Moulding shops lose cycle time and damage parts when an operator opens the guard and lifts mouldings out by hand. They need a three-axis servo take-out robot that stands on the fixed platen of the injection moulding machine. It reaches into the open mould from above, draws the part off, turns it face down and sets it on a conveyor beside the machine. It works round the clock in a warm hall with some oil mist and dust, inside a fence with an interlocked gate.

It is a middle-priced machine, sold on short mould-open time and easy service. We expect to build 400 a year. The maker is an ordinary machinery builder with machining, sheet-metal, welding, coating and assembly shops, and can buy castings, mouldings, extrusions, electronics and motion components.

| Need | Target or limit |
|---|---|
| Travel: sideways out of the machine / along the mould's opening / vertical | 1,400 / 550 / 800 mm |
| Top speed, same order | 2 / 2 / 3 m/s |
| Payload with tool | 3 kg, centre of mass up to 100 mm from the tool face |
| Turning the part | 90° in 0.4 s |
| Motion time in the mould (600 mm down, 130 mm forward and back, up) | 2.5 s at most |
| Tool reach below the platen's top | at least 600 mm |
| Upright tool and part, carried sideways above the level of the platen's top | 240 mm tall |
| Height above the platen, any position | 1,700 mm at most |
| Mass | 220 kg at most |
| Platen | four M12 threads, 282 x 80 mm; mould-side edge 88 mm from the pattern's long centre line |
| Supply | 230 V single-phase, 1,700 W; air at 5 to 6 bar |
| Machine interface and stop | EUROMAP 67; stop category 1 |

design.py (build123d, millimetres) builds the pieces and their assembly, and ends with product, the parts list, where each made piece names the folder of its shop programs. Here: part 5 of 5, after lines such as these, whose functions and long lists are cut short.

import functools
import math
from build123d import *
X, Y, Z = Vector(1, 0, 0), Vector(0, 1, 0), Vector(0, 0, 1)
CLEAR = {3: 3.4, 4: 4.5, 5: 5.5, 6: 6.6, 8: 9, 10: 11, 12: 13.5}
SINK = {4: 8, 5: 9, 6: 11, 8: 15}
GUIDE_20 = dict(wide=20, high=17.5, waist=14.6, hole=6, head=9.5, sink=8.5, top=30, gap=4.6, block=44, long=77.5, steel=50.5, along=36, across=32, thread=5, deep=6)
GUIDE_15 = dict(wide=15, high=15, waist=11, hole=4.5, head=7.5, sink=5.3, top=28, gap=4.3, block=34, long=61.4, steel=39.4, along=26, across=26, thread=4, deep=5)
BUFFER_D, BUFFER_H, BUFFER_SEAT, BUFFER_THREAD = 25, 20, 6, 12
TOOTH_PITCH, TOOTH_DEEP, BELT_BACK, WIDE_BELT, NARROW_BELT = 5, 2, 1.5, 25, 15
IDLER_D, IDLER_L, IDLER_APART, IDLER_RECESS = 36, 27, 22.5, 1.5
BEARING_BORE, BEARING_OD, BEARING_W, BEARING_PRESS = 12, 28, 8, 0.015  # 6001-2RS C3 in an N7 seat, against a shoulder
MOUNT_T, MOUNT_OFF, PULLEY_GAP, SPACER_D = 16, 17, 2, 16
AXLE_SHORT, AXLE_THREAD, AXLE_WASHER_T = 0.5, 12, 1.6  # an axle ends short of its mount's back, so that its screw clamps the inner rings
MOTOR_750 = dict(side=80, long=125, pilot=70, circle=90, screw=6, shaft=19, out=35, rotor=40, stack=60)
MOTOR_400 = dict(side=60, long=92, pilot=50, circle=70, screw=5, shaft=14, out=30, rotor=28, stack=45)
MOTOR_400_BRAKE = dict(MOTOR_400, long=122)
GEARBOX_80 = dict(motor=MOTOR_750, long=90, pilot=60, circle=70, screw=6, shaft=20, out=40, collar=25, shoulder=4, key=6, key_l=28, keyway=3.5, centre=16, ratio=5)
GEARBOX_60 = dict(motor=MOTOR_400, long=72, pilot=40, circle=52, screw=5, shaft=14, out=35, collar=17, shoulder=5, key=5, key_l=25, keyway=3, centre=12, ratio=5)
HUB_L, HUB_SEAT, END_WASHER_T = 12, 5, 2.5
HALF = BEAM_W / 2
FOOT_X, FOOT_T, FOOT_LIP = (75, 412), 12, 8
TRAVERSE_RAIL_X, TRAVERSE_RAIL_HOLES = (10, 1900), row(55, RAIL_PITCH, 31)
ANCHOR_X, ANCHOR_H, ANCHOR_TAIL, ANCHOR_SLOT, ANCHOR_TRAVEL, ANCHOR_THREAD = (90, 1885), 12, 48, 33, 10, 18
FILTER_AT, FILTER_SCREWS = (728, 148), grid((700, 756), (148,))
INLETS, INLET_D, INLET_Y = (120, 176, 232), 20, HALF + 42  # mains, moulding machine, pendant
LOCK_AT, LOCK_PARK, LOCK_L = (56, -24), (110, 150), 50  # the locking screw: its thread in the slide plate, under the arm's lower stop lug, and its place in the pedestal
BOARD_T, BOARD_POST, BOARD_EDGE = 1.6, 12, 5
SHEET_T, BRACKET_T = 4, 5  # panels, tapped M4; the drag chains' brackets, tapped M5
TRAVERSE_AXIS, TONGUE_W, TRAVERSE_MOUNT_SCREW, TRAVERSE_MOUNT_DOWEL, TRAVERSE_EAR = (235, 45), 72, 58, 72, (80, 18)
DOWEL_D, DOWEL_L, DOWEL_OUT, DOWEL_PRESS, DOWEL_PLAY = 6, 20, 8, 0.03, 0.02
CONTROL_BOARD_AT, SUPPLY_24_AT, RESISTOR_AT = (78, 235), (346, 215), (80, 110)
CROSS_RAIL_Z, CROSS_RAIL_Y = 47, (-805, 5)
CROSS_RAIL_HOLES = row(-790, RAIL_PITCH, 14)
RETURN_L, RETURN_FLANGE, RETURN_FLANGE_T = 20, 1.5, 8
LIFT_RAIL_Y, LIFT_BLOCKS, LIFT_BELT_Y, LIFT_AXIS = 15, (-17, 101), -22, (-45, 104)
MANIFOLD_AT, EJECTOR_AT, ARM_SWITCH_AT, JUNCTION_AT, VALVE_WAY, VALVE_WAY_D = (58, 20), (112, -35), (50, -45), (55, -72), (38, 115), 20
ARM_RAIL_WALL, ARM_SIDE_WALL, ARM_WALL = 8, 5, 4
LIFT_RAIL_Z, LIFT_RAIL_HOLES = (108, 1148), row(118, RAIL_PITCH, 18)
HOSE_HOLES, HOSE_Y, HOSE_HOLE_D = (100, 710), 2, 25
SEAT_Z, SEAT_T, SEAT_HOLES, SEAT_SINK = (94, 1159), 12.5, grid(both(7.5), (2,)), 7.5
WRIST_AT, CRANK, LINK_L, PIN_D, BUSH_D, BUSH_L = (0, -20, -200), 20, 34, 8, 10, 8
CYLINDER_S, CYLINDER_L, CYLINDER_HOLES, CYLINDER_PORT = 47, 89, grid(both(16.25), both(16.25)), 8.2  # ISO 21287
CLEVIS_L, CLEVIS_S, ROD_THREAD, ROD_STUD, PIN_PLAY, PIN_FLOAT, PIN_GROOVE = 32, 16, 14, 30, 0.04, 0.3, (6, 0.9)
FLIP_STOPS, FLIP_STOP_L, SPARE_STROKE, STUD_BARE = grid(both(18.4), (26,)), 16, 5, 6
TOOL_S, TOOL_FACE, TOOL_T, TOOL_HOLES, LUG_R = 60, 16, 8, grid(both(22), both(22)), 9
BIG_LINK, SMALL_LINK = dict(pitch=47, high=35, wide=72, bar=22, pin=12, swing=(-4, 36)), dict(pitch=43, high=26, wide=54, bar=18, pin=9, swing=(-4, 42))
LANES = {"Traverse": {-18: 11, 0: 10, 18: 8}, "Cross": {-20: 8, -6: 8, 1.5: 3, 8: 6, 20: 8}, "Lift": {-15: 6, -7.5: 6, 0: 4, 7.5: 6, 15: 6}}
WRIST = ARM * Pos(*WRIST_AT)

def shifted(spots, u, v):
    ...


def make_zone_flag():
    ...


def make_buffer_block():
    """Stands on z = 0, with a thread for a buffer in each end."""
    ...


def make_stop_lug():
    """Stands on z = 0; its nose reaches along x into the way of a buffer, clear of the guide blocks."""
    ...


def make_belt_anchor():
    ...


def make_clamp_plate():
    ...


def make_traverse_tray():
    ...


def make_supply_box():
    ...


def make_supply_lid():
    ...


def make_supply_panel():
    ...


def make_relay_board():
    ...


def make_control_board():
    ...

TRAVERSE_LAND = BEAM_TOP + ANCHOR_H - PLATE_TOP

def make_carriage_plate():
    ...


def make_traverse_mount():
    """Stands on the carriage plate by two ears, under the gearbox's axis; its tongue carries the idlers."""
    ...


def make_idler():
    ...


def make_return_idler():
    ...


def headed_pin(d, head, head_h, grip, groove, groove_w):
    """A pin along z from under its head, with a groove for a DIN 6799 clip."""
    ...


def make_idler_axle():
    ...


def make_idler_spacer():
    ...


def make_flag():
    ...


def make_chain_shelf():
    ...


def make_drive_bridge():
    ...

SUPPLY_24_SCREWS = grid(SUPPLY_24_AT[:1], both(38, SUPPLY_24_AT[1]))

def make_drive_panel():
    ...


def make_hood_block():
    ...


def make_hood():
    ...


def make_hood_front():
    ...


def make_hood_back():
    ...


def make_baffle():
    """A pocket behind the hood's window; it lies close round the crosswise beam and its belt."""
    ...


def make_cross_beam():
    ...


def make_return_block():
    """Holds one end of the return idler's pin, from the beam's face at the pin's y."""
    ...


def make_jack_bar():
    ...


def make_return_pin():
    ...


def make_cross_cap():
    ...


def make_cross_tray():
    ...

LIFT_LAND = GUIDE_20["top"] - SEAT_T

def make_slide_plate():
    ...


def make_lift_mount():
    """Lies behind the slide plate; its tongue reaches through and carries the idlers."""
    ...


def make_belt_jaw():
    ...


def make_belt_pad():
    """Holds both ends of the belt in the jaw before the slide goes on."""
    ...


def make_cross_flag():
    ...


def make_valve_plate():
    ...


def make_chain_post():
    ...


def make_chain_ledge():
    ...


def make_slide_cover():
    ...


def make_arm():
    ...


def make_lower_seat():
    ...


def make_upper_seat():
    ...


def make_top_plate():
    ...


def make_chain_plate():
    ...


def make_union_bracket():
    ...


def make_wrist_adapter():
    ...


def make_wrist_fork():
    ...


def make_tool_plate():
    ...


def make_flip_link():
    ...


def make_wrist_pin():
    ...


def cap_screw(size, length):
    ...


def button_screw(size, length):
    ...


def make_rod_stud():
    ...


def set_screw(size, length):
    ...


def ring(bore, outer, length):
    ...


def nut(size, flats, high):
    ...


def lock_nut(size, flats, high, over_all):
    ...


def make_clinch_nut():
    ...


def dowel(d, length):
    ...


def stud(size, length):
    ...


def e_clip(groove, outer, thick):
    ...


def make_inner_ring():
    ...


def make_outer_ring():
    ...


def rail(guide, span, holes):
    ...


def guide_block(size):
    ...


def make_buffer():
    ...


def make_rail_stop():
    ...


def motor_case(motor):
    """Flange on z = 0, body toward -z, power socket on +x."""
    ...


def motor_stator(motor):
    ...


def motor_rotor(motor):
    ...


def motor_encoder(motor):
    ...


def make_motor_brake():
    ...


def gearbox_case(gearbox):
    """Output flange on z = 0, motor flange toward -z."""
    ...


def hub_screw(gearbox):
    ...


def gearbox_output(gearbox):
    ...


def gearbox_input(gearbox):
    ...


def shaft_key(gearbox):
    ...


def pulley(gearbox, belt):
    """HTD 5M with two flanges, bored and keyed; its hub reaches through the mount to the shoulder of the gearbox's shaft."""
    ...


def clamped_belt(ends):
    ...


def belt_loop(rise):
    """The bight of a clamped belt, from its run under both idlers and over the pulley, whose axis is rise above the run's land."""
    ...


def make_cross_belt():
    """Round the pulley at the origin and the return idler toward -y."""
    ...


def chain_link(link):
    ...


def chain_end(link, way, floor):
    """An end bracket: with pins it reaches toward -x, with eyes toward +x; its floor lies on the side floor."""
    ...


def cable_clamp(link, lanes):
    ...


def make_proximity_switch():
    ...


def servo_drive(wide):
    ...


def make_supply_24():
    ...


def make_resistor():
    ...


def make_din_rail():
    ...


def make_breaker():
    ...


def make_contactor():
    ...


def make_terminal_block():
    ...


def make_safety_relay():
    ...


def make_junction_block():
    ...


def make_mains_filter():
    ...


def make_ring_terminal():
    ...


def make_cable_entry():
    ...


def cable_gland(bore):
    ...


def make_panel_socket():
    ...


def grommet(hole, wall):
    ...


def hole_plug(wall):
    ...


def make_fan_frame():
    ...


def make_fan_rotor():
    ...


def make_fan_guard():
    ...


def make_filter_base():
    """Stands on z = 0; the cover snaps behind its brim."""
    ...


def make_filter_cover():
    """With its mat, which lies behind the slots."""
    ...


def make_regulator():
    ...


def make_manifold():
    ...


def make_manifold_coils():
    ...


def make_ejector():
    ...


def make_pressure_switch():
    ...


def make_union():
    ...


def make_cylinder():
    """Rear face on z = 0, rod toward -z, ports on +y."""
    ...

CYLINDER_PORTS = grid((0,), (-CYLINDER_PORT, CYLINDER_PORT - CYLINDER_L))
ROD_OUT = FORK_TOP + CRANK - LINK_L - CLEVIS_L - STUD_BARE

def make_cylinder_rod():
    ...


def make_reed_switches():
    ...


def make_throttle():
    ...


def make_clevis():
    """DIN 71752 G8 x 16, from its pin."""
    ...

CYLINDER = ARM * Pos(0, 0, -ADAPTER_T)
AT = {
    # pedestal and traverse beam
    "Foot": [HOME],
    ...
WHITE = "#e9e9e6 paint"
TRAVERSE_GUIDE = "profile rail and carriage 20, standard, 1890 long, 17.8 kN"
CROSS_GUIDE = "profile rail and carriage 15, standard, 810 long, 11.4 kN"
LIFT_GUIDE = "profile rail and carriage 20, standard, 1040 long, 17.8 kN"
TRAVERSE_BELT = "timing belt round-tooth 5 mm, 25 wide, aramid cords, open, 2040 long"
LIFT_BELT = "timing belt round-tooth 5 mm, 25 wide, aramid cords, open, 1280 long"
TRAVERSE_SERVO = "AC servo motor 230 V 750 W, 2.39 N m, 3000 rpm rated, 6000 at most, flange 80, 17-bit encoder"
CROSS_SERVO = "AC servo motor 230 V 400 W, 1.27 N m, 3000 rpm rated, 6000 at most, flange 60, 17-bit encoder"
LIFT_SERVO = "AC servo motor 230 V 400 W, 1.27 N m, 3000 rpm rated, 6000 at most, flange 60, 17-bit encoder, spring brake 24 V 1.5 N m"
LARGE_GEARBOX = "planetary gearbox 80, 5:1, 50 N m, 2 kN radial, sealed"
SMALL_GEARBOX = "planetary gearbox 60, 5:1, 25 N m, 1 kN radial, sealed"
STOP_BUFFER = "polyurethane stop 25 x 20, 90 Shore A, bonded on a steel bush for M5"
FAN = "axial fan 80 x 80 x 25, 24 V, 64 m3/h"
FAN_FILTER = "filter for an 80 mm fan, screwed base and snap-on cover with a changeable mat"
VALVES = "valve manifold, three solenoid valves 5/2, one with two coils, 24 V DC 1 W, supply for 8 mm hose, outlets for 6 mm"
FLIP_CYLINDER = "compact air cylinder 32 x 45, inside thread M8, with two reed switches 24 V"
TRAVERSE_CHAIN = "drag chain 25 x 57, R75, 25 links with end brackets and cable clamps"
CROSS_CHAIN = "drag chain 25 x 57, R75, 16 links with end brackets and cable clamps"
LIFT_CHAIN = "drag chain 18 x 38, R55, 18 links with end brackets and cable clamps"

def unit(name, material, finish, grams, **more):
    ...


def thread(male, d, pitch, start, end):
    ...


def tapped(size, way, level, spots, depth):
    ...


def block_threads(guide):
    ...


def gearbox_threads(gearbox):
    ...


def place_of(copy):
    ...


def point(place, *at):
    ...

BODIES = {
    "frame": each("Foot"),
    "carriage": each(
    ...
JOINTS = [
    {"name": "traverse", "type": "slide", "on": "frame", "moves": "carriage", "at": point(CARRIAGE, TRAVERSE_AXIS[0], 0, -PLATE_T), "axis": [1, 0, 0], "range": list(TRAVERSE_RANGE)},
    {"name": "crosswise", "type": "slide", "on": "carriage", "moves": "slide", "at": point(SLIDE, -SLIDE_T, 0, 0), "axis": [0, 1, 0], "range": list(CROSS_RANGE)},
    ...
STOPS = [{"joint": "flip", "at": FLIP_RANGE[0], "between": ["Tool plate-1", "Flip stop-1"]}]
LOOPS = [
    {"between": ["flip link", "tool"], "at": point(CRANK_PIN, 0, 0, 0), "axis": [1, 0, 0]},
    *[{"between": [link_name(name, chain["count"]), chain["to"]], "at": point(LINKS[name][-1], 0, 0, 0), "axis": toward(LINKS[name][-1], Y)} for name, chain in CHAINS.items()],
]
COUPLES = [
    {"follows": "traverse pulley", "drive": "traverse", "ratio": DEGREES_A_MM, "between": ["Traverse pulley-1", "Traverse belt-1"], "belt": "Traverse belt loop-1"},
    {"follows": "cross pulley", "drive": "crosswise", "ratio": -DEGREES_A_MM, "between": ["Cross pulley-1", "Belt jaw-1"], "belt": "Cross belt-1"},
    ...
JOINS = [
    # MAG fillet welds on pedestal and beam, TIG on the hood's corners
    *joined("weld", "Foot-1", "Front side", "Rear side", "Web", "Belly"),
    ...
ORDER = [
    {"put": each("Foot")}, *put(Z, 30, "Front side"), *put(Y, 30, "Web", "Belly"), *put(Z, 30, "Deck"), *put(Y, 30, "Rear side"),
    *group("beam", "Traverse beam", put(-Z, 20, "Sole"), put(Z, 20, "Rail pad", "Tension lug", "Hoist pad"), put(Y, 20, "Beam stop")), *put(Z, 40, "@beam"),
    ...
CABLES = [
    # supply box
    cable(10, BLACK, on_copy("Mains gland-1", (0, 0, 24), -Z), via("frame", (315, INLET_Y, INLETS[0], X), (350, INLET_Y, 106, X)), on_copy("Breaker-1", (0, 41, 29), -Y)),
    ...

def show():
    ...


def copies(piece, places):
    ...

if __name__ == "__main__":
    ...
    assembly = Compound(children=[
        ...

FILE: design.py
        *copies(rail(GUIDE_20, TRAVERSE_RAIL_X, TRAVERSE_RAIL_HOLES), AT["Traverse rail"]),  # Traverse rail
        *copies(cap_screw(5, 20), AT["Traverse rail screw"]),  # Traverse rail screw
        *copies(guide_block(20), AT["Traverse block"]),  # Traverse block
        *copies(make_buffer(), AT["Buffer"]),  # Buffer
        *copies(ring(CLEAR[5], SINK[5], BUFFER_SEAT), AT["Buffer bush"]),  # Buffer bush
        *copies(cap_screw(5, 16), AT["Buffer screw"]),  # Buffer screw
        *copies(make_buffer_block(), AT["Buffer block"]),  # Buffer block
        *copies(cap_screw(8, 30), AT["Buffer block screw"]),  # Buffer block screw
        *copies(make_stop_lug(), AT["Stop lug"]),  # Stop lug
        *copies(cap_screw(5, 25), AT["Stop lug screw"]),  # Stop lug screw
        *copies(make_belt_anchor(), AT["Belt anchor"]),  # Belt anchor
        *copies(button_screw(6, 20), AT["Anchor screw"]),  # Anchor screw
        *copies(cap_screw(6, 35), AT["Traverse tension screw"]),  # Traverse tension screw
        *copies(clamped_belt(ANCHOR_X), AT["Traverse belt"]),  # Traverse belt
        *copies(belt_loop(TRAVERSE_AXIS[1] - TRAVERSE_LAND), AT["Traverse belt loop"]),  # Traverse belt loop
        *copies(make_clamp_plate(), AT["Clamp plate"]),  # Clamp plate
        *copies(cap_screw(5, 16), AT["Clamp screw"]),  # Clamp screw
        *copies(make_proximity_switch(), AT["Proximity switch"]),  # Proximity switch
        *copies(cap_screw(3, 16), AT["Switch screw"]),  # Switch screw
        *copies(make_traverse_tray(), AT["Traverse tray"]),  # Traverse tray
        *copies(button_screw(5, 8), AT["Traverse tray screw"]),  # Traverse tray screw
        *copies(make_supply_box(), AT["Supply box"]),  # Supply box
        *copies(button_screw(6, 10), AT["Supply box screw"]),  # Supply box screw
        *copies(ring(5, 7.1, 10), AT["Panel standoff"]),  # Panel standoff
        *copies(make_supply_panel(), AT["Supply panel"]),  # Supply panel
        *copies(button_screw(5, 10), AT["Supply panel screw"]),  # Supply panel screw
        *copies(make_supply_lid(), AT["Supply lid"]),  # Supply lid
        *copies(button_screw(4, 8), AT["Supply lid screw"]),  # Supply lid screw
        *copies(make_clinch_nut(), AT["Lid nut"]),  # Lid nut
        *copies(make_din_rail(), AT["Switchgear rail"]),  # Switchgear rail
        *copies(make_breaker(), AT["Breaker"]),  # Breaker
        *copies(make_contactor(), AT["Contactor"]),  # Contactor
        *copies(make_terminal_block(), AT["Terminal block"]),  # Terminal block
        *copies(make_safety_relay(), AT["Safety relay"]),  # Safety relay
        *copies(button_screw(4, 6), AT["Switchgear screw"]),  # Switchgear screw
        *copies(make_mains_filter(), AT["Mains filter"]),  # Mains filter
        *copies(button_screw(4, 8), AT["Filter screw"]),  # Filter screw
        *copies(make_relay_board(), AT["Relay board"]),  # Relay board
        *copies(ring(3, 4.2, BOARD_POST), AT["Board standoff"]),  # Board standoff
        *copies(button_screw(3, 8), AT["Board screw"]),  # Board screw
        *copies(stud(4, 12), AT["Earth stud"]),  # Earth stud
        *copies(make_ring_terminal(), AT["Earth terminal"]),  # Earth terminal
        *copies(lock_nut(4, 7, 3.2, 5), AT["Earth nut"]),  # Earth nut
        *copies(cable_gland(10), AT["Mains gland"]),  # Mains gland
        *copies(cable_gland(11), AT["Cable gland"]),  # Cable gland
        *copies(make_panel_socket(), AT["Panel socket"]),  # Panel socket
        *copies(nut(INLET_D, 24, 4), AT["Inlet nut"]),  # Inlet nut
        *copies(make_regulator(), AT["Regulator"]),  # Regulator
        *copies(button_screw(5, 10), AT["Regulator screw"]),  # Regulator screw
        *copies(set_screw(10, LOCK_L), AT["Locking screw"]),  # Locking screw
        *copies(make_carriage_plate(), AT["Carriage plate"]),  # Carriage plate
        *copies(cap_screw(5, 12), AT["Traverse block screw"]),  # Traverse block screw
        *copies(make_traverse_mount(), AT["Traverse mount"]),  # Traverse mount
        *copies(cap_screw(8, 30), AT["Traverse mount screw"]),  # Traverse mount screw
        *copies(dowel(DOWEL_D, DOWEL_L), AT["Mount dowel"]),  # Mount dowel
        *copies(make_idler(), AT["Idler"]),  # Idler
        *copies(make_idler_axle(), AT["Idler axle"]),  # Idler axle
        *copies(make_idler_spacer(), AT["Idler spacer"]),  # Idler spacer
        *copies(ring(6.4, 18, AXLE_WASHER_T), AT["Axle washer"]),  # Axle washer
        *copies(button_screw(6, 12), AT["Axle screw"]),  # Axle screw
        *copies(ring(BEARING_BORE + 0.2, SPACER_D, IDLER_L - 2 * (IDLER_RECESS + BEARING_W)), AT["Idler sleeve"]),  # Idler sleeve
        *copies(ring(BEARING_BORE + 0.2, SPACER_D, RETURN_L - 2 * BEARING_W), AT["Return sleeve"]),  # Return sleeve
        *copies(make_inner_ring(), AT["Inner ring"]),  # Inner ring
        *copies(make_outer_ring(), AT["Outer ring"]),  # Outer ring
        *copies(motor_case(MOTOR_750), AT["Traverse motor"]),  # Traverse motor
        *copies(motor_stator(MOTOR_750), AT["Traverse stator"]),  # Traverse stator
        *copies(motor_rotor(MOTOR_750), AT["Traverse rotor"]),  # Traverse rotor
        *copies(motor_encoder(MOTOR_750), AT["Traverse encoder"]),  # Traverse encoder
        *copies(motor_case(MOTOR_400), AT["Cross motor"]),  # Cross motor
        *copies(motor_stator(MOTOR_400), AT["Cross stator"]),  # Cross stator
        *copies(motor_rotor(MOTOR_400), AT["Cross rotor"]),  # Cross rotor
        *copies(motor_encoder(MOTOR_400), AT["Cross encoder"]),  # Cross encoder
        *copies(motor_case(MOTOR_400_BRAKE), AT["Lift motor"]),  # Lift motor
        *copies(motor_stator(MOTOR_400_BRAKE), AT["Lift stator"]),  # Lift stator
        *copies(motor_rotor(MOTOR_400_BRAKE), AT["Lift rotor"]),  # Lift rotor
        *copies(motor_encoder(MOTOR_400_BRAKE), AT["Lift encoder"]),  # Lift encoder
        *copies(make_motor_brake(), AT["Lift brake"]),  # Lift brake
        *copies(gearbox_case(GEARBOX_80), AT["Large gearbox"]),  # Large gearbox
        *copies(gearbox_output(GEARBOX_80), AT["Large output shaft"]),  # Large output shaft
        *copies(gearbox_input(GEARBOX_80), AT["Large sun shaft"]),  # Large sun shaft
        *copies(cap_screw(4, 16), AT["Large hub screw"]),  # Large hub screw
        *copies(shaft_key(GEARBOX_80), AT["Large key"]),  # Large key
        *copies(cap_screw(6, 20), AT["Large gearbox screw"]),  # Large gearbox screw
        *copies(cap_screw(6, 20), AT["Large motor screw"]),  # Large motor screw
        *copies(ring(CLEAR[6], 28, END_WASHER_T), AT["Large end washer"]),  # Large end washer
        *copies(gearbox_case(GEARBOX_60), AT["Small gearbox"]),  # Small gearbox
        *copies(gearbox_output(GEARBOX_60), AT["Small output shaft"]),  # Small output shaft
        *copies(gearbox_input(GEARBOX_60), AT["Small sun shaft"]),  # Small sun shaft
        *copies(cap_screw(4, 16), AT["Small hub screw"]),  # Small hub screw
        *copies(shaft_key(GEARBOX_60), AT["Small key"]),  # Small key
        *copies(cap_screw(5, 20), AT["Small gearbox screw"]),  # Small gearbox screw
        *copies(cap_screw(5, 16), AT["Small motor screw"]),  # Small motor screw
        *copies(ring(CLEAR[5], 22, END_WASHER_T), AT["Small end washer"]),  # Small end washer
        *copies(button_screw(6, 20), AT["Traverse shaft screw"]),  # Traverse shaft screw
        *copies(button_screw(5, 12), AT["Cross shaft screw"]),  # Cross shaft screw
        *copies(button_screw(5, 25), AT["Lift shaft screw"]),  # Lift shaft screw
        *copies(pulley(GEARBOX_80, WIDE_BELT), AT["Traverse pulley"]),  # Traverse pulley
        *copies(pulley(GEARBOX_60, NARROW_BELT), AT["Cross pulley"]),  # Cross pulley
        *copies(pulley(GEARBOX_60, WIDE_BELT), AT["Lift pulley"]),  # Lift pulley
        *copies(make_flag(), AT["Flag"]),  # Flag
        *copies(make_zone_flag(), AT["Zone flag"]),  # Zone flag
        *copies(cap_screw(4, 12), AT["Flag screw"]),  # Flag screw
        *copies(make_chain_shelf(), AT["Chain shelf"]),  # Chain shelf
        *copies(button_screw(5, 12), AT["Shelf screw"]),  # Shelf screw
        *copies(make_drive_bridge(), AT["Drive bridge"]),  # Drive bridge
        *copies(cap_screw(6, 80), AT["Bridge screw"]),  # Bridge screw
        *copies(make_drive_panel(), AT["Drive panel"]),  # Drive panel
        *copies(cap_screw(5, 12), AT["Drive panel screw"]),  # Drive panel screw
        *copies(servo_drive(55), AT["Large servo drive"]),  # Large servo drive
        *copies(servo_drive(45), AT["Small servo drive"]),  # Small servo drive
        *copies(make_resistor(), AT["Braking resistor"]),  # Braking resistor
        *copies(button_screw(4, 6), AT["Servo drive screw"]),  # Servo drive screw
        *copies(make_cable_entry(), AT["Cable entry"]),  # Cable entry
        *copies(button_screw(4, 10), AT["Entry screw"]),  # Entry screw
        *copies(make_baffle(), AT["Baffle"]),  # Baffle
        *copies(button_screw(4, 8), AT["Baffle screw"]),  # Baffle screw
        *copies(make_supply_24(), AT["Power supply"]),  # Power supply
        *copies(button_screw(3, 8), AT["Power supply screw"]),  # Power supply screw
        *copies(make_control_board(), AT["Control board"]),  # Control board
        *copies(make_hood(), AT["Hood"]),  # Hood
        *copies(make_hood_front(), AT["Hood front"]),  # Hood front
        *copies(make_hood_back(), AT["Hood back"]),  # Hood back
        *copies(make_hood_block(), AT["Hood block"]),  # Hood block
        *copies(cap_screw(5, 30), AT["Hood block screw"]),  # Hood block screw
        *copies(button_screw(4, 12), AT["Hood screw"]),  # Hood screw
        *copies(make_fan_frame(), AT["Fan frame"]),  # Fan frame
        *copies(make_fan_rotor(), AT["Fan rotor"]),  # Fan rotor
        *copies(button_screw(4, 40), AT["Fan screw"]),  # Fan screw
        *copies(make_fan_guard(), AT["Fan guard"]),  # Fan guard
        *copies(lock_nut(4, 7, 3.2, 5), AT["Fan nut"]),  # Fan nut
        *copies(make_filter_base(), AT["Filter base"]),  # Filter base
        *copies(make_filter_cover(), AT["Filter cover"]),  # Filter cover
        *copies(make_cross_beam(), AT["Cross beam"]),  # Cross beam
        *copies(cap_screw(8, 20), AT["Root screw"]),  # Root screw
        *copies(dowel(DOWEL_D, DOWEL_L), AT["Root dowel"]),  # Root dowel
        *copies(rail(GUIDE_15, CROSS_RAIL_Y, CROSS_RAIL_HOLES), AT["Cross rail"]),  # Cross rail
        *copies(cap_screw(4, 16), AT["Cross rail screw"]),  # Cross rail screw
        *copies(guide_block(15), AT["Cross block"]),  # Cross block
        *copies(make_rail_stop(), AT["Rail stop"]),  # Rail stop
        *copies(cap_screw(5, 16), AT["Rail stop screw"]),  # Rail stop screw
        *copies(make_return_block(), AT["Return block"]),  # Return block
        *copies(cap_screw(5, 16), AT["Return screw"]),  # Return screw
        *copies(make_return_pin(), AT["Return pin"]),  # Return pin
        *copies(make_return_idler(), AT["Return idler"]),  # Return idler
        *copies(make_jack_bar(), AT["Jack bar"]),  # Jack bar
        *copies(cap_screw(5, 55), AT["Cross tension screw"]),  # Cross tension screw
        *copies(make_cross_belt(), AT["Cross belt"]),  # Cross belt
        *copies(make_cross_cap(), AT["Cross cap"]),  # Cross cap
        *copies(button_screw(4, 8), AT["Cross cap screw"]),  # Cross cap screw
        *copies(make_cross_tray(), AT["Cross tray"]),  # Cross tray
        *copies(button_screw(4, 8), AT["Cross tray screw"]),  # Cross tray screw
        *copies(make_slide_plate(), AT["Slide plate"]),  # Slide plate
        *copies(cap_screw(4, 12), AT["Cross block screw"]),  # Cross block screw
        *copies(make_belt_jaw(), AT["Belt jaw"]),  # Belt jaw
        *copies(make_belt_pad(), AT["Belt pad"]),  # Belt pad
        *copies(cap_screw(4, 20), AT["Jaw screw"]),  # Jaw screw
        *copies(cap_screw(5, 20), AT["Pad screw"]),  # Pad screw
        *copies(make_cross_flag(), AT["Cross flag"]),  # Cross flag
        *copies(cap_screw(4, 10), AT["Cross flag screw"]),  # Cross flag screw
        *copies(guide_block(20), AT["Lift block"]),  # Lift block
        *copies(cap_screw(5, 12), AT["Lift block screw"]),  # Lift block screw
        *copies(make_lift_mount(), AT["Lift mount"]),  # Lift mount
        *copies(button_screw(6, 25), AT["Lift mount screw"]),  # Lift mount screw
        *copies(make_valve_plate(), AT["Valve plate"]),  # Valve plate
        *copies(make_chain_post(), AT["Chain post"]),  # Chain post
        *copies(make_chain_ledge(), AT["Chain ledge"]),  # Chain ledge
        *copies(button_screw(5, 12), AT["Bracket screw"]),  # Bracket screw
        *copies(make_manifold(), AT["Valve manifold"]),  # Valve manifold
        *copies(make_manifold_coils(), AT["Valve coils"]),  # Valve coils
        *copies(button_screw(4, 8), AT["Manifold screw"]),  # Manifold screw
        *copies(make_junction_block(), AT["Junction block"]),  # Junction block
        *copies(button_screw(4, 8), AT["Junction screw"]),  # Junction screw
        *copies(make_ejector(), AT["Ejector"]),  # Ejector
        *copies(cap_screw(3, 20), AT["Ejector screw"]),  # Ejector screw
        *copies(make_slide_cover(), AT["Slide cover"]),  # Slide cover
        *copies(button_screw(4, 6), AT["Cover screw"]),  # Cover screw
        *copies(make_pressure_switch(), AT["Pressure switch"]),  # Pressure switch
        *copies(make_arm(), AT["Arm"]),  # Arm
        *copies(rail(GUIDE_20, LIFT_RAIL_Z, LIFT_RAIL_HOLES), AT["Lift rail"]),  # Lift rail
        *copies(cap_screw(5, 16), AT["Lift rail screw"]),  # Lift rail screw
        *copies(hole_plug(ARM_SIDE_WALL), AT["Arm plug"]),  # Arm plug
        *copies(grommet(VALVE_WAY_D, SHEET_T), AT["Valve grommet"]),  # Valve grommet
        *copies(grommet(HOSE_HOLE_D, ARM_WALL), AT["Arm grommet"]),  # Arm grommet
        *copies(make_lower_seat(), AT["Lower seat"]),  # Lower seat
        *copies(cap_screw(5, 12), AT["Seat screw"]),  # Seat screw
        *copies(make_upper_seat(), AT["Upper seat"]),  # Upper seat
        *copies(make_top_plate(), AT["Top plate"]),  # Top plate
        *copies(button_screw(4, 12), AT["Top screw"]),  # Top screw
        *copies(cap_screw(5, 20), AT["Lift tension screw"]),  # Lift tension screw
        *copies(clamped_belt(SEAT_Z), AT["Lift belt"]),  # Lift belt
        *copies(belt_loop(LIFT_LAND - LIFT_AXIS[0]), AT["Lift belt loop"]),  # Lift belt loop
        *copies(make_chain_plate(), AT["Chain plate"]),  # Chain plate
        *copies(make_union_bracket(), AT["Union bracket"]),  # Union bracket
        *copies(button_screw(4, 10), AT["Chain plate screw"]),  # Chain plate screw
        *copies(button_screw(4, 8), AT["Union screw"]),  # Union screw
        *copies(make_union(), AT["Tool union"]),  # Tool union
        *copies(nut(12, 15, 3), AT["Union nut"]),  # Union nut
        *copies(make_wrist_adapter(), AT["Wrist adapter"]),  # Wrist adapter
        *copies(cap_screw(5, 12), AT["Adapter screw"]),  # Adapter screw
        *copies(make_cylinder(), AT["Flip cylinder"]),  # Flip cylinder
        *copies(make_cylinder_rod(), AT["Flip rod"]),  # Flip rod
        *copies(make_rod_stud(), AT["Rod stud"]),  # Rod stud
        *copies(nut(8, 13, 4), AT["Rod nut"]),  # Rod nut
        *copies(make_reed_switches(), AT["Reed switch"]),  # Reed switch
        *copies(make_throttle(), AT["Throttle"]),  # Throttle
        *copies(cap_screw(5, 110), AT["Cylinder screw"]),  # Cylinder screw
        *copies(make_wrist_fork(), AT["Wrist fork"]),  # Wrist fork
        *copies(set_screw(5, FLIP_STOP_L), AT["Flip stop"]),  # Flip stop
        *copies(set_screw(5, FLIP_STOP_L / 2), AT["Jam screw"]),  # Jam screw
        *copies(make_tool_plate(), AT["Tool plate"]),  # Tool plate
        *copies(make_flip_link(), AT["Flip link"]),  # Flip link
        *copies(make_clevis(), AT["Clevis"]),  # Clevis
        *copies(headed_pin(PIN_D - PIN_PLAY, 11, 2, CLEVIS_S + PIN_FLOAT, *PIN_GROOVE), AT["Clevis pin"]),  # Clevis pin
        *copies(dowel(PIN_D, 26), AT["Crank pin"]),  # Crank pin
        *copies(set_screw(4, 5), AT["Crank screw"]),  # Crank screw
        *copies(ring(PIN_D + 0.04, BUSH_D, BUSH_L), AT["Bush"]),  # Bush
        *copies(make_wrist_pin(), AT["Wrist pin"]),  # Wrist pin
        *copies(e_clip(6, 12, 0.7), AT["Wrist clip"]),  # Wrist clip
        *copies(chain_end(BIG_LINK, -1, -1), AT["Traverse chain foot"]),  # Traverse chain foot
        *copies(chain_link(BIG_LINK), AT["Traverse chain link"]),  # Traverse chain link
        *copies(chain_end(BIG_LINK, 1, 1), AT["Traverse chain head"]),  # Traverse chain head
        *copies(cable_clamp(BIG_LINK, LANES["Traverse"]), AT["Traverse cable clamp"]),  # Traverse cable clamp
        *copies(chain_end(BIG_LINK, -1, -1), AT["Cross chain foot"]),  # Cross chain foot
        *copies(chain_link(BIG_LINK), AT["Cross chain link"]),  # Cross chain link
        *copies(chain_end(BIG_LINK, 1, 1), AT["Cross chain head"]),  # Cross chain head
        *copies(cable_clamp(BIG_LINK, LANES["Cross"]), AT["Cross cable clamp"]),  # Cross cable clamp
        *copies(chain_end(SMALL_LINK, -1, -1), AT["Lift chain foot"]),  # Lift chain foot
        *copies(chain_link(SMALL_LINK), AT["Lift chain link"]),  # Lift chain link
        *copies(chain_end(SMALL_LINK, 1, -1), AT["Lift chain head"]),  # Lift chain head
        *copies(cable_clamp(SMALL_LINK, LANES["Lift"]), AT["Lift cable clamp"]),  # Lift cable clamp
        *copies(button_screw(5, 14), AT["Tray end screw"]),  # Tray end screw
        *copies(lock_nut(5, 8, 4.7, 6.2), AT["Tray end nut"]),  # Tray end nut
        *copies(button_screw(5, 10), AT["Chain end screw"]),  # Chain end screw
    ])

    product = {
        "name": "Three-axis servo take-out robot for injection moulding machines",
        "yearly": 400,
        "pieces": {
            "Foot": {"folder": "foot", "material": "mild steel S235", "finish": WHITE},
            "Front side": {"folder": "front_side", "material": "mild steel S235", "finish": WHITE},
            "Rear side": {"folder": "rear_side", "material": "mild steel S235", "finish": WHITE},
            "Deck": {"folder": "deck", "material": "mild steel S235", "finish": WHITE},
            "Web": {"folder": "web", "material": "mild steel S235", "finish": WHITE},
            "Belly": {"folder": "belly", "material": "mild steel S235", "finish": WHITE},
            "Traverse beam": {"folder": "traverse_beam", "material": "mild steel S235", "finish": WHITE},
            "Sole": {"folder": "sole", "material": "mild steel S235", "finish": WHITE},
            "Rail pad": {"folder": "rail_pad", "material": "mild steel S235", "finish": WHITE},
            "Tension lug": {"folder": "tension_lug", "material": "mild steel S235", "finish": WHITE},
            "Beam stop": {"folder": "beam_stop", "material": "mild steel S235", "finish": WHITE},
            "Hoist pad": {"folder": "hoist_pad", "material": "mild steel S235", "finish": WHITE},
            "Beam bolt": {"bought": "ISO4762 M10x20"},
            "Beam cap": {"folder": "beam_cap", "material": "steel DC01", "finish": WHITE},
            "Beam cap screw": {"bought": "ISO7380 M4x8"},
            "Traverse rail": unit(TRAVERSE_GUIDE, "bearing steel", "blackened steel", 4180),
            "Traverse rail screw": {"bought": "ISO4762 M5x20"},
            "Traverse block": unit(TRAVERSE_GUIDE, "bearing steel", "blackened steel", 300, threads=block_threads(GUIDE_20)),
            "Buffer": unit(STOP_BUFFER, "TPU", "#d9822b plastic", 10),
            "Buffer bush": unit(STOP_BUFFER, "steel", "zinc steel", 2),
            "Buffer screw": {"bought": "ISO4762 M5x16"},
            "Buffer block": {"folder": "buffer_block", "material": "aluminium 6061-T6", "finish": "aluminium"},
            "Buffer block screw": {"bought": "ISO4762 M8x30"},
            "Stop lug": {"folder": "stop_lug", "material": "aluminium 6061-T6", "finish": "aluminium"},
            "Stop lug screw": {"bought": "ISO4762 M5x25"},
            "Belt anchor": {"folder": "belt_anchor", "material": "aluminium 6061-T6", "finish": "aluminium"},
            "Anchor screw": {"bought": "ISO7380 M6x20"},
            "Traverse tension screw": {"bought": "ISO4762 M6x35"},
            "Traverse belt": unit(TRAVERSE_BELT, "rubber", "black rubber", 220, flexible=True),
            "Traverse belt loop": unit(TRAVERSE_BELT, "rubber", "black rubber", 25, flexible=True),
            "Clamp plate": {"folder": "clamp_plate", "material": "aluminium 6061-T6", "finish": "aluminium"},
            "Clamp screw": {"bought": "ISO4762 M5x16"},
            "Proximity switch": unit("inductive proximity switch 17 x 17 x 32, 5 mm, PNP, 24 V", "PBT-GF30", "#9fb4c4 plastic", 25),
            "Switch screw": {"bought": "ISO4762 M3x16"},
            "Traverse tray": {"folder": "traverse_tray", "material": "steel DC01", "finish": WHITE},
            "Traverse tray screw": {"bought": "ISO7380 M5x8"},
            "Supply box": {"folder": "supply_box", "material": "steel DC01", "finish": WHITE},
            "Supply box screw": {"bought": "ISO7380 M6x10"},
            "Panel standoff": {"bought": "STANDOFF M5x10"},
            "Supply panel": {"folder": "supply_panel", "material": "mild steel S235", "finish": "zinc steel"},
            "Supply panel screw": {"bought": "ISO7380 M5x10"},
            "Supply lid": {"folder": "supply_lid", "material": "steel DC01", "finish": WHITE},
            "Supply lid screw": {"bought": "ISO7380 M4x8"},
            "Lid nut": {"bought": "CLINCH M4"},
            "Switchgear rail": unit("top-hat rail TS 35 x 7.5, 145 long", "steel", "zinc steel", 48),
            "Breaker": unit("miniature circuit breaker, two poles, C16, 230 V 16 A, clips on TS 35", "PA6", "light grey plastic", 220),
            "Contactor": unit("contactor 230 V 18 A, coil 24 V DC, with a mirror contact, clips on TS 35", "PA6", "dark grey plastic", 380),
            "Terminal block": unit("terminal block, four poles, 4 mm2, 230 V 32 A, finger-safe, clips on TS 35", "PA6", "grey plastic", 45),
            "Safety relay": unit("safety relay module 24 V, category 4 PL e, two pulsed channels, monitored reset, outputs 0.4 A at once and delayed, clips on TS 35", "PA6", "#e0b81e plastic", 100),
            "Switchgear screw": {"bought": "ISO7380 M4x6"},
            "Mains filter": unit("mains filter 250 V 16 A", "steel", "zinc steel", 250, threads=tapped(4, Z, 0, shifted(FILTER_SCREWS, -FILTER_AT[0], -FILTER_AT[1]), 8)),
            "Filter screw": {"bought": "ISO7380 M4x8"},
            "Relay board": {"folder": "relay_board", "material": "FR4", "finish": "green"},
            "Board standoff": {"bought": "STANDOFF M3x12"},
            "Board screw": {"bought": "ISO7380 M3x8"},
            "Earth stud": {"bought": "STUD M4x12"},
            "Earth terminal": unit("ring terminal M4, 2.5 mm2", "copper", "tin", 1),
            "Earth nut": {"bought": "ISO10511 M4"},
            "Mains gland": unit("cable gland M20 x 1.5, for 6 to 12 mm", "PA6", "black plastic", 12, threads=[thread(True, INLET_D, 1.5, (0, 0, 0), (0, 0, -10))]),
            "Cable gland": unit("cable gland M20 x 1.5, for 8 to 13 mm", "PA6", "black plastic", 12, threads=[thread(True, INLET_D, 1.5, (0, 0, 0), (0, 0, -10))]),
            "Panel socket": unit("circular panel socket M20, 15 poles, keyed, 24 V 5 A", "zinc", "nickel", 28, threads=[thread(True, INLET_D, 1.5, (0, 0, 0), (0, 0, -16))]),
            "Inlet nut": unit("lock nut M20 x 1.5", "brass", "nickel", 6, threads=[thread(False, INLET_D, 1.5, (0, 0, 0), (0, 0, 4))]),
            "Regulator": unit("filter regulator G1/4, 5 um, 0.5 to 8 bar, with gauge and bracket", "aluminium", "dark grey plastic", 300),
            "Regulator screw": {"bought": "ISO7380 M5x10"},
            "Locking screw": {"bought": "ISO4026 M10x50"},
            "Carriage plate": {"folder": "carriage_plate", "material": "aluminium 6061-T6", "finish": "#8d9194 anodised aluminium"},
            "Traverse block screw": {"bought": "ISO4762 M5x12"},
            "Traverse mount": {"folder": "traverse_mount", "material": "aluminium 6061-T6", "finish": "aluminium"},
            "Traverse mount screw": {"bought": "ISO4762 M8x30"},
            "Mount dowel": {"bought": "ISO2338 6x20"},
            "Idler": {"folder": "idler", "material": "aluminium 6061-T6", "finish": "aluminium"},
            "Idler axle": {"folder": "idler_axle", "material": "alloy steel 42CrMo4", "finish": "blackened steel"},
            "Idler spacer": {"folder": "idler_spacer", "material": "free-cutting steel 11SMnPb30", "finish": "blackened steel"},
            "Axle washer": unit("large washer ISO 7093, 6.4 x 18 x 1.6", "steel", "zinc steel", 2.8),
            "Axle screw": {"bought": "ISO7380 M6x12"},
            "Idler sleeve": unit("distance sleeve 12.2 x 16 x 8", "steel", "zinc steel", 5),
            "Return sleeve": unit("distance sleeve 12.2 x 16 x 4", "steel", "zinc steel", 3),
            "Inner ring": {"bought": "BEARING 6001"},
            "Outer ring": {"bought": "BEARING 6001"},
            "Traverse motor": unit(TRAVERSE_SERVO, "aluminium", "black paint", 900),
            "Traverse stator": unit(TRAVERSE_SERVO, "copper", "copper", 1050),
            "Traverse rotor": unit(TRAVERSE_SERVO, "steel", "steel", 550),
            "Traverse encoder": unit(TRAVERSE_SERVO, "PBT-GF30", "black plastic", 100),
            "Cross motor": unit(CROSS_SERVO, "aluminium", "black paint", 400),
            "Cross stator": unit(CROSS_SERVO, "copper", "copper", 480),
            "Cross rotor": unit(CROSS_SERVO, "steel", "steel", 260),
            "Cross encoder": unit(CROSS_SERVO, "PBT-GF30", "black plastic", 60),
            "Lift motor": unit(LIFT_SERVO, "aluminium", "black paint", 480),
            "Lift stator": unit(LIFT_SERVO, "copper", "copper", 480),
            "Lift rotor": unit(LIFT_SERVO, "steel", "steel", 290),
            "Lift encoder": unit(LIFT_SERVO, "PBT-GF30", "black plastic", 60),
            "Lift brake": unit(LIFT_SERVO, "steel", "blackened steel", 330),
            "Large gearbox": unit(LARGE_GEARBOX, "steel", "#85868a paint", 1400, threads=gearbox_threads(GEARBOX_80)),
            "Large output shaft": unit(LARGE_GEARBOX, "steel", "steel", 550, threads=tapped(6, -Z, GEARBOX_80["out"], [(0, 0)], GEARBOX_80["centre"])),
            "Large sun shaft": unit(LARGE_GEARBOX, "steel", "steel", 150, threads=tapped(4, -Y, -0.75, [hub_screw(GEARBOX_80)], 12)),
            "Large hub screw": {"bought": "ISO4762 M4x16"},
            "Large key": unit("parallel key DIN6885 A 6 x 6 x 28, steel C45", "steel C45", "steel", 7.5),
            "Large gearbox screw": {"bought": "ISO4762 M6x20"},
            "Large motor screw": {"bought": "ISO4762 M6x20"},
            "Large end washer": unit("shaft end washer 28 x 2.5 for M6", "steel", "zinc steel", 11),
            "Small gearbox": unit(SMALL_GEARBOX, "steel", "#85868a paint", 620, threads=gearbox_threads(GEARBOX_60)),
            "Small output shaft": unit(SMALL_GEARBOX, "steel", "steel", 220, threads=tapped(5, -Z, GEARBOX_60["out"], [(0, 0)], GEARBOX_60["centre"])),
            "Small sun shaft": unit(SMALL_GEARBOX, "steel", "steel", 70, threads=tapped(4, -Y, -0.75, [hub_screw(GEARBOX_60)], 12)),
            "Small hub screw": {"bought": "ISO4762 M4x16"},
            "Small key": unit("parallel key DIN6885 A 5 x 5 x 25, steel C45", "steel C45", "steel", 4.7),
            "Small gearbox screw": {"bought": "ISO4762 M5x20"},
            "Small motor screw": {"bought": "ISO4762 M5x16"},
            "Small end washer": unit("shaft end washer 22 x 2.5 for M5", "steel", "zinc steel", 7),
            "Traverse shaft screw": {"bought": "ISO7380 M6x20"},
            "Cross shaft screw": {"bought": "ISO7380 M5x12"},
            "Lift shaft screw": {"bought": "ISO7380 M5x25"},
            "Traverse pulley": unit("timing pulley HTD 5M, 30 teeth, 25 mm belt, bore 20 keyed, 44 long, for an end washer", "aluminium 6061", "aluminium", 125),
            "Cross pulley": unit("timing pulley HTD 5M, 30 teeth, 15 mm belt, bore 14 keyed, 33 long, for an end washer", "aluminium 6061", "aluminium", 105),
            "Lift pulley": unit("timing pulley HTD 5M, 30 teeth, 25 mm belt, bore 14 keyed, 43 long, for an end washer", "aluminium 6061", "aluminium", 143),
            "Flag": {"folder": "flag", "material": "mild steel S235", "finish": "zinc steel"},
            "Zone flag": {"folder": "zone_flag", "material": "mild steel S235", "finish": "zinc steel"},
            "Flag screw": {"bought": "ISO4762 M4x12"},
            "Chain shelf": {"folder": "chain_shelf", "material": "mild steel S235", "finish": "zinc steel"},
            "Shelf screw": {"bought": "ISO7380 M5x12"},
            "Drive bridge": {"folder": "drive_bridge", "material": "aluminium 6061-T6", "finish": "aluminium"},
            "Bridge screw": {"bought": "ISO4762 M6x80"},
            "Drive panel": {"folder": "drive_panel", "material": "mild steel S235", "finish": "zinc steel"},
            "Drive panel screw": {"bought": "ISO4762 M5x12"},
            "Large servo drive": unit("AC servo drive 230 V 750 W, 5.5 A, 17 A peak, with safe torque off, quick-stop input and dynamic brake", "PC-ABS", "dark grey plastic", 1200),
            "Small servo drive": unit("AC servo drive 230 V 400 W, 2.8 A, 9 A peak, with safe torque off, quick-stop input and dynamic brake", "PC-ABS", "dark grey plastic", 900),
            "Braking resistor": unit("braking resistor 50 ohm 80 W, aluminium housed, with a thermal switch", "aluminium", "aluminium", 160),
            "Servo drive screw": {"bought": "ISO7380 M4x6"},
            "Cable entry": unit("split cable entry frame with five gripping inserts, 3 to 8 mm", "PA6-GF30", "black plastic", 20),
            "Entry screw": {"bought": "ISO7380 M4x10"},
            "Baffle": {"folder": "baffle", "material": "steel DC01", "finish": "black paint"},
            "Baffle screw": {"bought": "ISO7380 M4x8"},
            "Power supply": unit("chassis power supply 230 V to 24 V DC 108 W, 4.5 A, with terminal cover, mounted on its narrow side", "aluminium", "aluminium", 340, threads=tapped(3, Z, 0, shifted(SUPPLY_24_SCREWS, -SUPPLY_24_AT[0], -SUPPLY_24_AT[1]), 5)),
            "Power supply screw": {"bought": "ISO7380 M3x8"},
            "Control board": {"folder": "control_board", "material": "FR4", "finish": "green"},
            "Hood": {"folder": "hood", "material": "steel DC01", "finish": WHITE},
            "Hood front": {"folder": "hood_front", "material": "steel DC01", "finish": WHITE},
            "Hood back": {"folder": "hood_back", "material": "steel DC01", "finish": WHITE},
            "Hood block": {"folder": "hood_block", "material": "aluminium 6061-T6", "finish": "aluminium"},
            "Hood block screw": {"bought": "ISO4762 M5x30"},
            "Hood screw": {"bought": "ISO7380 M4x12"},
            "Fan frame": unit(FAN, "PBT-GF30", "black plastic", 44),
            "Fan rotor": unit(FAN, "PBT-GF30", "dark grey plastic", 30),
            "Fan screw": {"bought": "ISO7380 M4x40"},
            "Fan guard": unit("wire finger guard for an 80 mm fan", "steel", "chrome", 18),
            "Fan nut": {"bought": "ISO10511 M4"},
            "Filter base": unit(FAN_FILTER, "PA6", "black plastic", 8),
            "Filter cover": unit(FAN_FILTER, "PA6", "black plastic", 20),
            "Cross beam": {"folder": "cross_beam", "material": "aluminium 6063-T6", "finish": WHITE},
            "Root screw": {"bought": "ISO4762 M8x20"},
            "Root dowel": {"bought": "ISO2338 6x20"},
            "Cross rail": unit(CROSS_GUIDE, "bearing steel", "ground steel", 1175),
            "Cross rail screw": {"bought": "ISO4762 M4x16"},
            "Cross block": unit(CROSS_GUIDE, "bearing steel", "blackened steel", 180, threads=block_threads(GUIDE_15)),
            "Rail stop": unit("nylon stop 18 x 18, counterbored for M5", "PA6", "black plastic", 4),
            "Rail stop screw": {"bought": "ISO4762 M5x16"},
            "Return block": {"folder": "return_block", "material": "aluminium 6061-T6", "finish": "aluminium"},
            "Return screw": {"bought": "ISO4762 M5x16"},
            "Return pin": {"folder": "return_pin", "material": "alloy steel 42CrMo4", "finish": "blackened steel"},
            "Return idler": {"folder": "return_idler", "material": "aluminium 6061-T6", "finish": "black anodised aluminium"},
            "Jack bar": {"folder": "jack_bar", "material": "mild steel S235", "finish": "zinc steel"},
            "Cross tension screw": {"bought": "ISO4762 M5x55"},
            "Cross belt": unit("timing belt round-tooth 5 mm, 15 wide, aramid cords, open, 2350 long, 470 teeth", "rubber", "black rubber", 140, flexible=True),
            "Cross cap": {"folder": "cross_cap", "material": "steel DC01", "finish": WHITE},
            "Cross cap screw": {"bought": "ISO7380 M4x8"},
            "Cross tray": {"folder": "cross_tray", "material": "steel DC01", "finish": WHITE},
            "Cross tray screw": {"bought": "ISO7380 M4x8"},
            "Slide plate": {"folder": "slide_plate", "material": "aluminium 6061-T6", "finish": "aluminium"},
            "Cross block screw": {"bought": "ISO4762 M4x12"},
            "Belt jaw": {"folder": "belt_jaw", "material": "aluminium 6061-T6", "finish": "aluminium"},
            "Belt pad": {"folder": "belt_pad", "material": "aluminium 6061-T6", "finish": "aluminium"},
            "Jaw screw": {"bought": "ISO4762 M4x20"},
            "Pad screw": {"bought": "ISO4762 M5x20"},
            "Cross flag": {"folder": "cross_flag", "material": "mild steel S235", "finish": "zinc steel"},
            "Cross flag screw": {"bought": "ISO4762 M4x10"},
            "Lift block": unit(LIFT_GUIDE, "bearing steel", "ground steel", 300, threads=block_threads(GUIDE_20)),
            "Lift block screw": {"bought": "ISO4762 M5x12"},
            "Lift mount": {"folder": "lift_mount", "material": "aluminium 6061-T6", "finish": "aluminium"},
            "Lift mount screw": {"bought": "ISO7380 M6x25"},
            "Valve plate": {"folder": "valve_plate", "material": "mild steel S235", "finish": "zinc steel"},
            "Chain post": {"folder": "chain_post", "material": "mild steel S235", "finish": "#c9cbc4 paint"},
            "Chain ledge": {"folder": "chain_ledge", "material": "mild steel S235", "finish": WHITE},
            "Bracket screw": {"bought": "ISO7380 M5x12"},
            "Valve manifold": unit(VALVES, "aluminium", "aluminium", 190),
            "Valve coils": unit(VALVES, "PA6", "black plastic", 90),
            "Manifold screw": {"bought": "ISO7380 M4x8"},
            "Junction block": unit("sensor and valve junction block, 24 V, twelve plug-in ways, for a 14-core cable", "PA6", "grey plastic", 40),
            "Junction screw": {"bought": "ISO7380 M4x8"},
            "Ejector": unit("vacuum ejector, nozzle 1.0, -88 kPa, with silencer, for 6 mm hose", "PBT-GF30", "light grey plastic", 25),
            "Ejector screw": {"bought": "ISO4762 M3x20"},
            "Slide cover": {"folder": "slide_cover", "material": "steel DC01", "finish": WHITE},
            "Cover screw": {"bought": "ISO7380 M4x6"},
            "Pressure switch": unit("digital pressure switch -1 to 10 bar, 24 V, snaps into a 24 x 24 cut-out", "PC-ABS", "#2a2c36 plastic", 30),
            "Arm": {"folder": "arm", "material": "aluminium 6063-T6", "finish": WHITE},
            "Lift rail": unit(LIFT_GUIDE, "bearing steel", "ground steel", 2295),
            "Lift rail screw": {"bought": "ISO4762 M5x16"},
            "Arm plug": unit("hole plug 16 mm, flat head 20, panel 4 to 5", "PA6", "black plastic", 1),
            "Valve grommet": unit("rubber grommet, hole 20, bore 14, panel 4", "rubber", "black rubber", 2),
            "Arm grommet": unit("rubber grommet, hole 25, bore 19, panel 4", "rubber", "black rubber", 3),
            "Lower seat": {"folder": "lower_seat", "material": "aluminium 6061-T6", "finish": "aluminium"},
            "Seat screw": {"bought": "ISO4762 M5x12"},
            "Upper seat": {"folder": "upper_seat", "material": "aluminium 6061-T6", "finish": "aluminium"},
            "Top plate": {"folder": "top_plate", "material": "mild steel S235", "finish": WHITE},
            "Top screw": {"bought": "ISO7380 M4x12"},
            "Lift tension screw": {"bought": "ISO4762 M5x20"},
            "Lift belt": unit(LIFT_BELT, "rubber", "black rubber", 130, flexible=True),
            "Lift belt loop": unit(LIFT_BELT, "rubber", "black rubber", 20, flexible=True),
            "Chain plate": {"folder": "chain_plate", "material": "mild steel S235", "finish": "zinc steel"},
            "Union bracket": {"folder": "union_bracket", "material": "steel DC01", "finish": "zinc steel"},
            "Chain plate screw": {"bought": "ISO7380 M4x10"},

            "Union screw": {"bought": "ISO7380 M4x8"},
            "Tool union": unit("push-in bulkhead union M12 x 1, 6 mm tube", "brass", "nickel", 14, threads=[thread(True, 12, 1, (0, 0, 0), (0, 0, -14))]),
            "Union nut": unit("lock nut M12 x 1", "brass", "nickel", 2, threads=[thread(False, 12, 1, (0, 0, 0), (0, 0, 3))]),
            "Wrist adapter": {"folder": "wrist_adapter", "material": "aluminium 6061-T6", "finish": "aluminium"},
            "Adapter screw": {"bought": "ISO4762 M5x12"},
            "Flip cylinder": unit(FLIP_CYLINDER, "aluminium", "#8f8f93 anodised aluminium", 335, threads=[thread(False, 9.73, 0.907, (x, CYLINDER_S / 2, z), (x, CYLINDER_S / 2 - 7, z)) for x, z in CYLINDER_PORTS]),
            "Flip rod": unit(FLIP_CYLINDER, "stainless steel", "stainless steel", 84, threads=tapped(8, Z, -CYLINDER_L - ROD_OUT, [(0, 0)], ROD_THREAD)),
            "Rod stud": {"bought": "ROD M8x30"},
            "Rod nut": {"bought": "ISO4035 M8"},
            "Reed switch": unit(FLIP_CYLINDER, "PA6", "black plastic", 5),
            "Throttle": unit("one-way flow control G1/8, elbow, 6 mm tube", "PBT-GF30", "dark grey plastic", 18, threads=[thread(True, 9.73, 0.907, (0, 0, 0), (0, 0, -6))]),
            "Cylinder screw": {"bought": "ISO4762 M5x110"},
            "Wrist fork": {"folder": "wrist_fork", "material": "aluminium 6061-T6", "finish": "#9a9795 anodised aluminium"},
            "Flip stop": {"bought": "ISO4026 M5x16"},
            "Jam screw": {"bought": "ISO4026 M5x8"},
            "Tool plate": {"folder": "tool_plate", "material": "aluminium 6061-T6", "finish": "#8b827c anodised aluminium"},
            "Flip link": {"folder": "flip_link", "material": "steel C45", "finish": "blackened steel"},
            "Clevis": unit("clevis DIN 71752 G8 x 16, M8", "steel", "blackened steel", 36, threads=tapped(8, -Z, CLEVIS_L, [(0, 0)], CLEVIS_L - 16)),
            "Clevis pin": unit("headed pin 8 for a DIN 71752 clevis, grooved for a DIN 6799 clip", "steel", "blackened steel", 9),
            "Crank pin": {"bought": "ISO2338 8x26"},
            "Crank screw": {"bought": "ISO4026 M4x5"},
            "Bush": unit("wrapped composite bush 8 x 10 x 8", "mild steel strip with sintered bronze and PTFE lining", "tin-plated steel", 1.7),
            "Wrist pin": {"folder": "wrist_pin", "material": "steel C45", "finish": "blackened steel"},
            "Wrist clip": {"bought": "DIN6799 6"},
            "Traverse chain foot": unit(TRAVERSE_CHAIN, "PA6-GF30", "#1c1c1e plastic", 38),
            "Traverse chain link": unit(TRAVERSE_CHAIN, "PA6-GF30", "#1c1c1e plastic", 38),
            "Traverse chain head": unit(TRAVERSE_CHAIN, "PA6-GF30", "#1c1c1e plastic", 38),
            "Traverse cable clamp": unit(TRAVERSE_CHAIN, "PA6-GF30", "#1c1c1e plastic", 8),
            "Cross chain foot": unit(CROSS_CHAIN, "PA6-GF30", "#1c1c1e plastic", 38),
            "Cross chain link": unit(CROSS_CHAIN, "PA6-GF30", "#1c1c1e plastic", 38),
            "Cross chain head": unit(CROSS_CHAIN, "PA6-GF30", "#1c1c1e plastic", 38),
            "Cross cable clamp": unit(CROSS_CHAIN, "PA6-GF30", "#1c1c1e plastic", 8),
            "Lift chain foot": unit(LIFT_CHAIN, "PA6-GF30", "#1c1c1e plastic", 22),
            "Lift chain link": unit(LIFT_CHAIN, "PA6-GF30", "#1c1c1e plastic", 22),
            "Lift chain head": unit(LIFT_CHAIN, "PA6-GF30", "#1c1c1e plastic", 22),
            "Lift cable clamp": unit(LIFT_CHAIN, "PA6-GF30", "#1c1c1e plastic", 4),
            "Tray end screw": {"bought": "ISO7380 M5x14"},
            "Tray end nut": {"bought": "ISO7040 M5"},
            "Chain end screw": {"bought": "ISO7380 M5x10"},
        },
        "bodies": BODIES,
        "joins": JOINS,
        "joints": JOINTS,
        "stops": STOPS,
        "loops": LOOPS,
        "couples": COUPLES,
        "drives": [  # motor torque x ratio x 0.9 over the pulley's pitch radius of 23.9 mm; three times that at the peak; 2 m/s is 4000 rpm, 3 m/s is 6000
            {"joint": "traverse", "by": ["Traverse motor-1", "Traverse rotor-1"], "rated": 450, "peak": 1350, "speed": 2000},
            {"joint": "crosswise", "by": ["Cross motor-1", "Cross rotor-1"], "rated": 235, "peak": 710, "speed": 2000},
            {"joint": "vertical", "by": ["Lift motor-1", "Lift rotor-1"], "rated": 235, "peak": 710, "speed": 3000, "brake": True},  # the brake holds 310 N
            {"joint": "flip", "by": ["Flip cylinder-1", "Flip rod-1"], "rated": 6.2, "peak": 7.4, "speed": 225},  # pulling at 5 and 6 bar
        ],
        "tools": [{"on": "Tool plate-1", "at": point(WRIST, 0, -TOOL_FACE, 0), "payload_kg": 3}],
        "cables": CABLES,
        "order": ORDER,
        "show": show(),
        "stands": False,
        "mounted": ["Foot-1"],
        "edge": [0, -1, HALF + FOOT_LIP + 5],  # the platen ends here; the arm goes down in front of it, into the mould
        "spec": {
            "grams": 194000,
            "volts": 230,
            "watts": 1700,
            "flows": [{"of": "air", "bar": 6, "in": point(place_of("Throttle-1"), 19, 0, 13), "out": point(CYLINDER, 0, 0, -20), "bore": 2.5}],
        },
    }
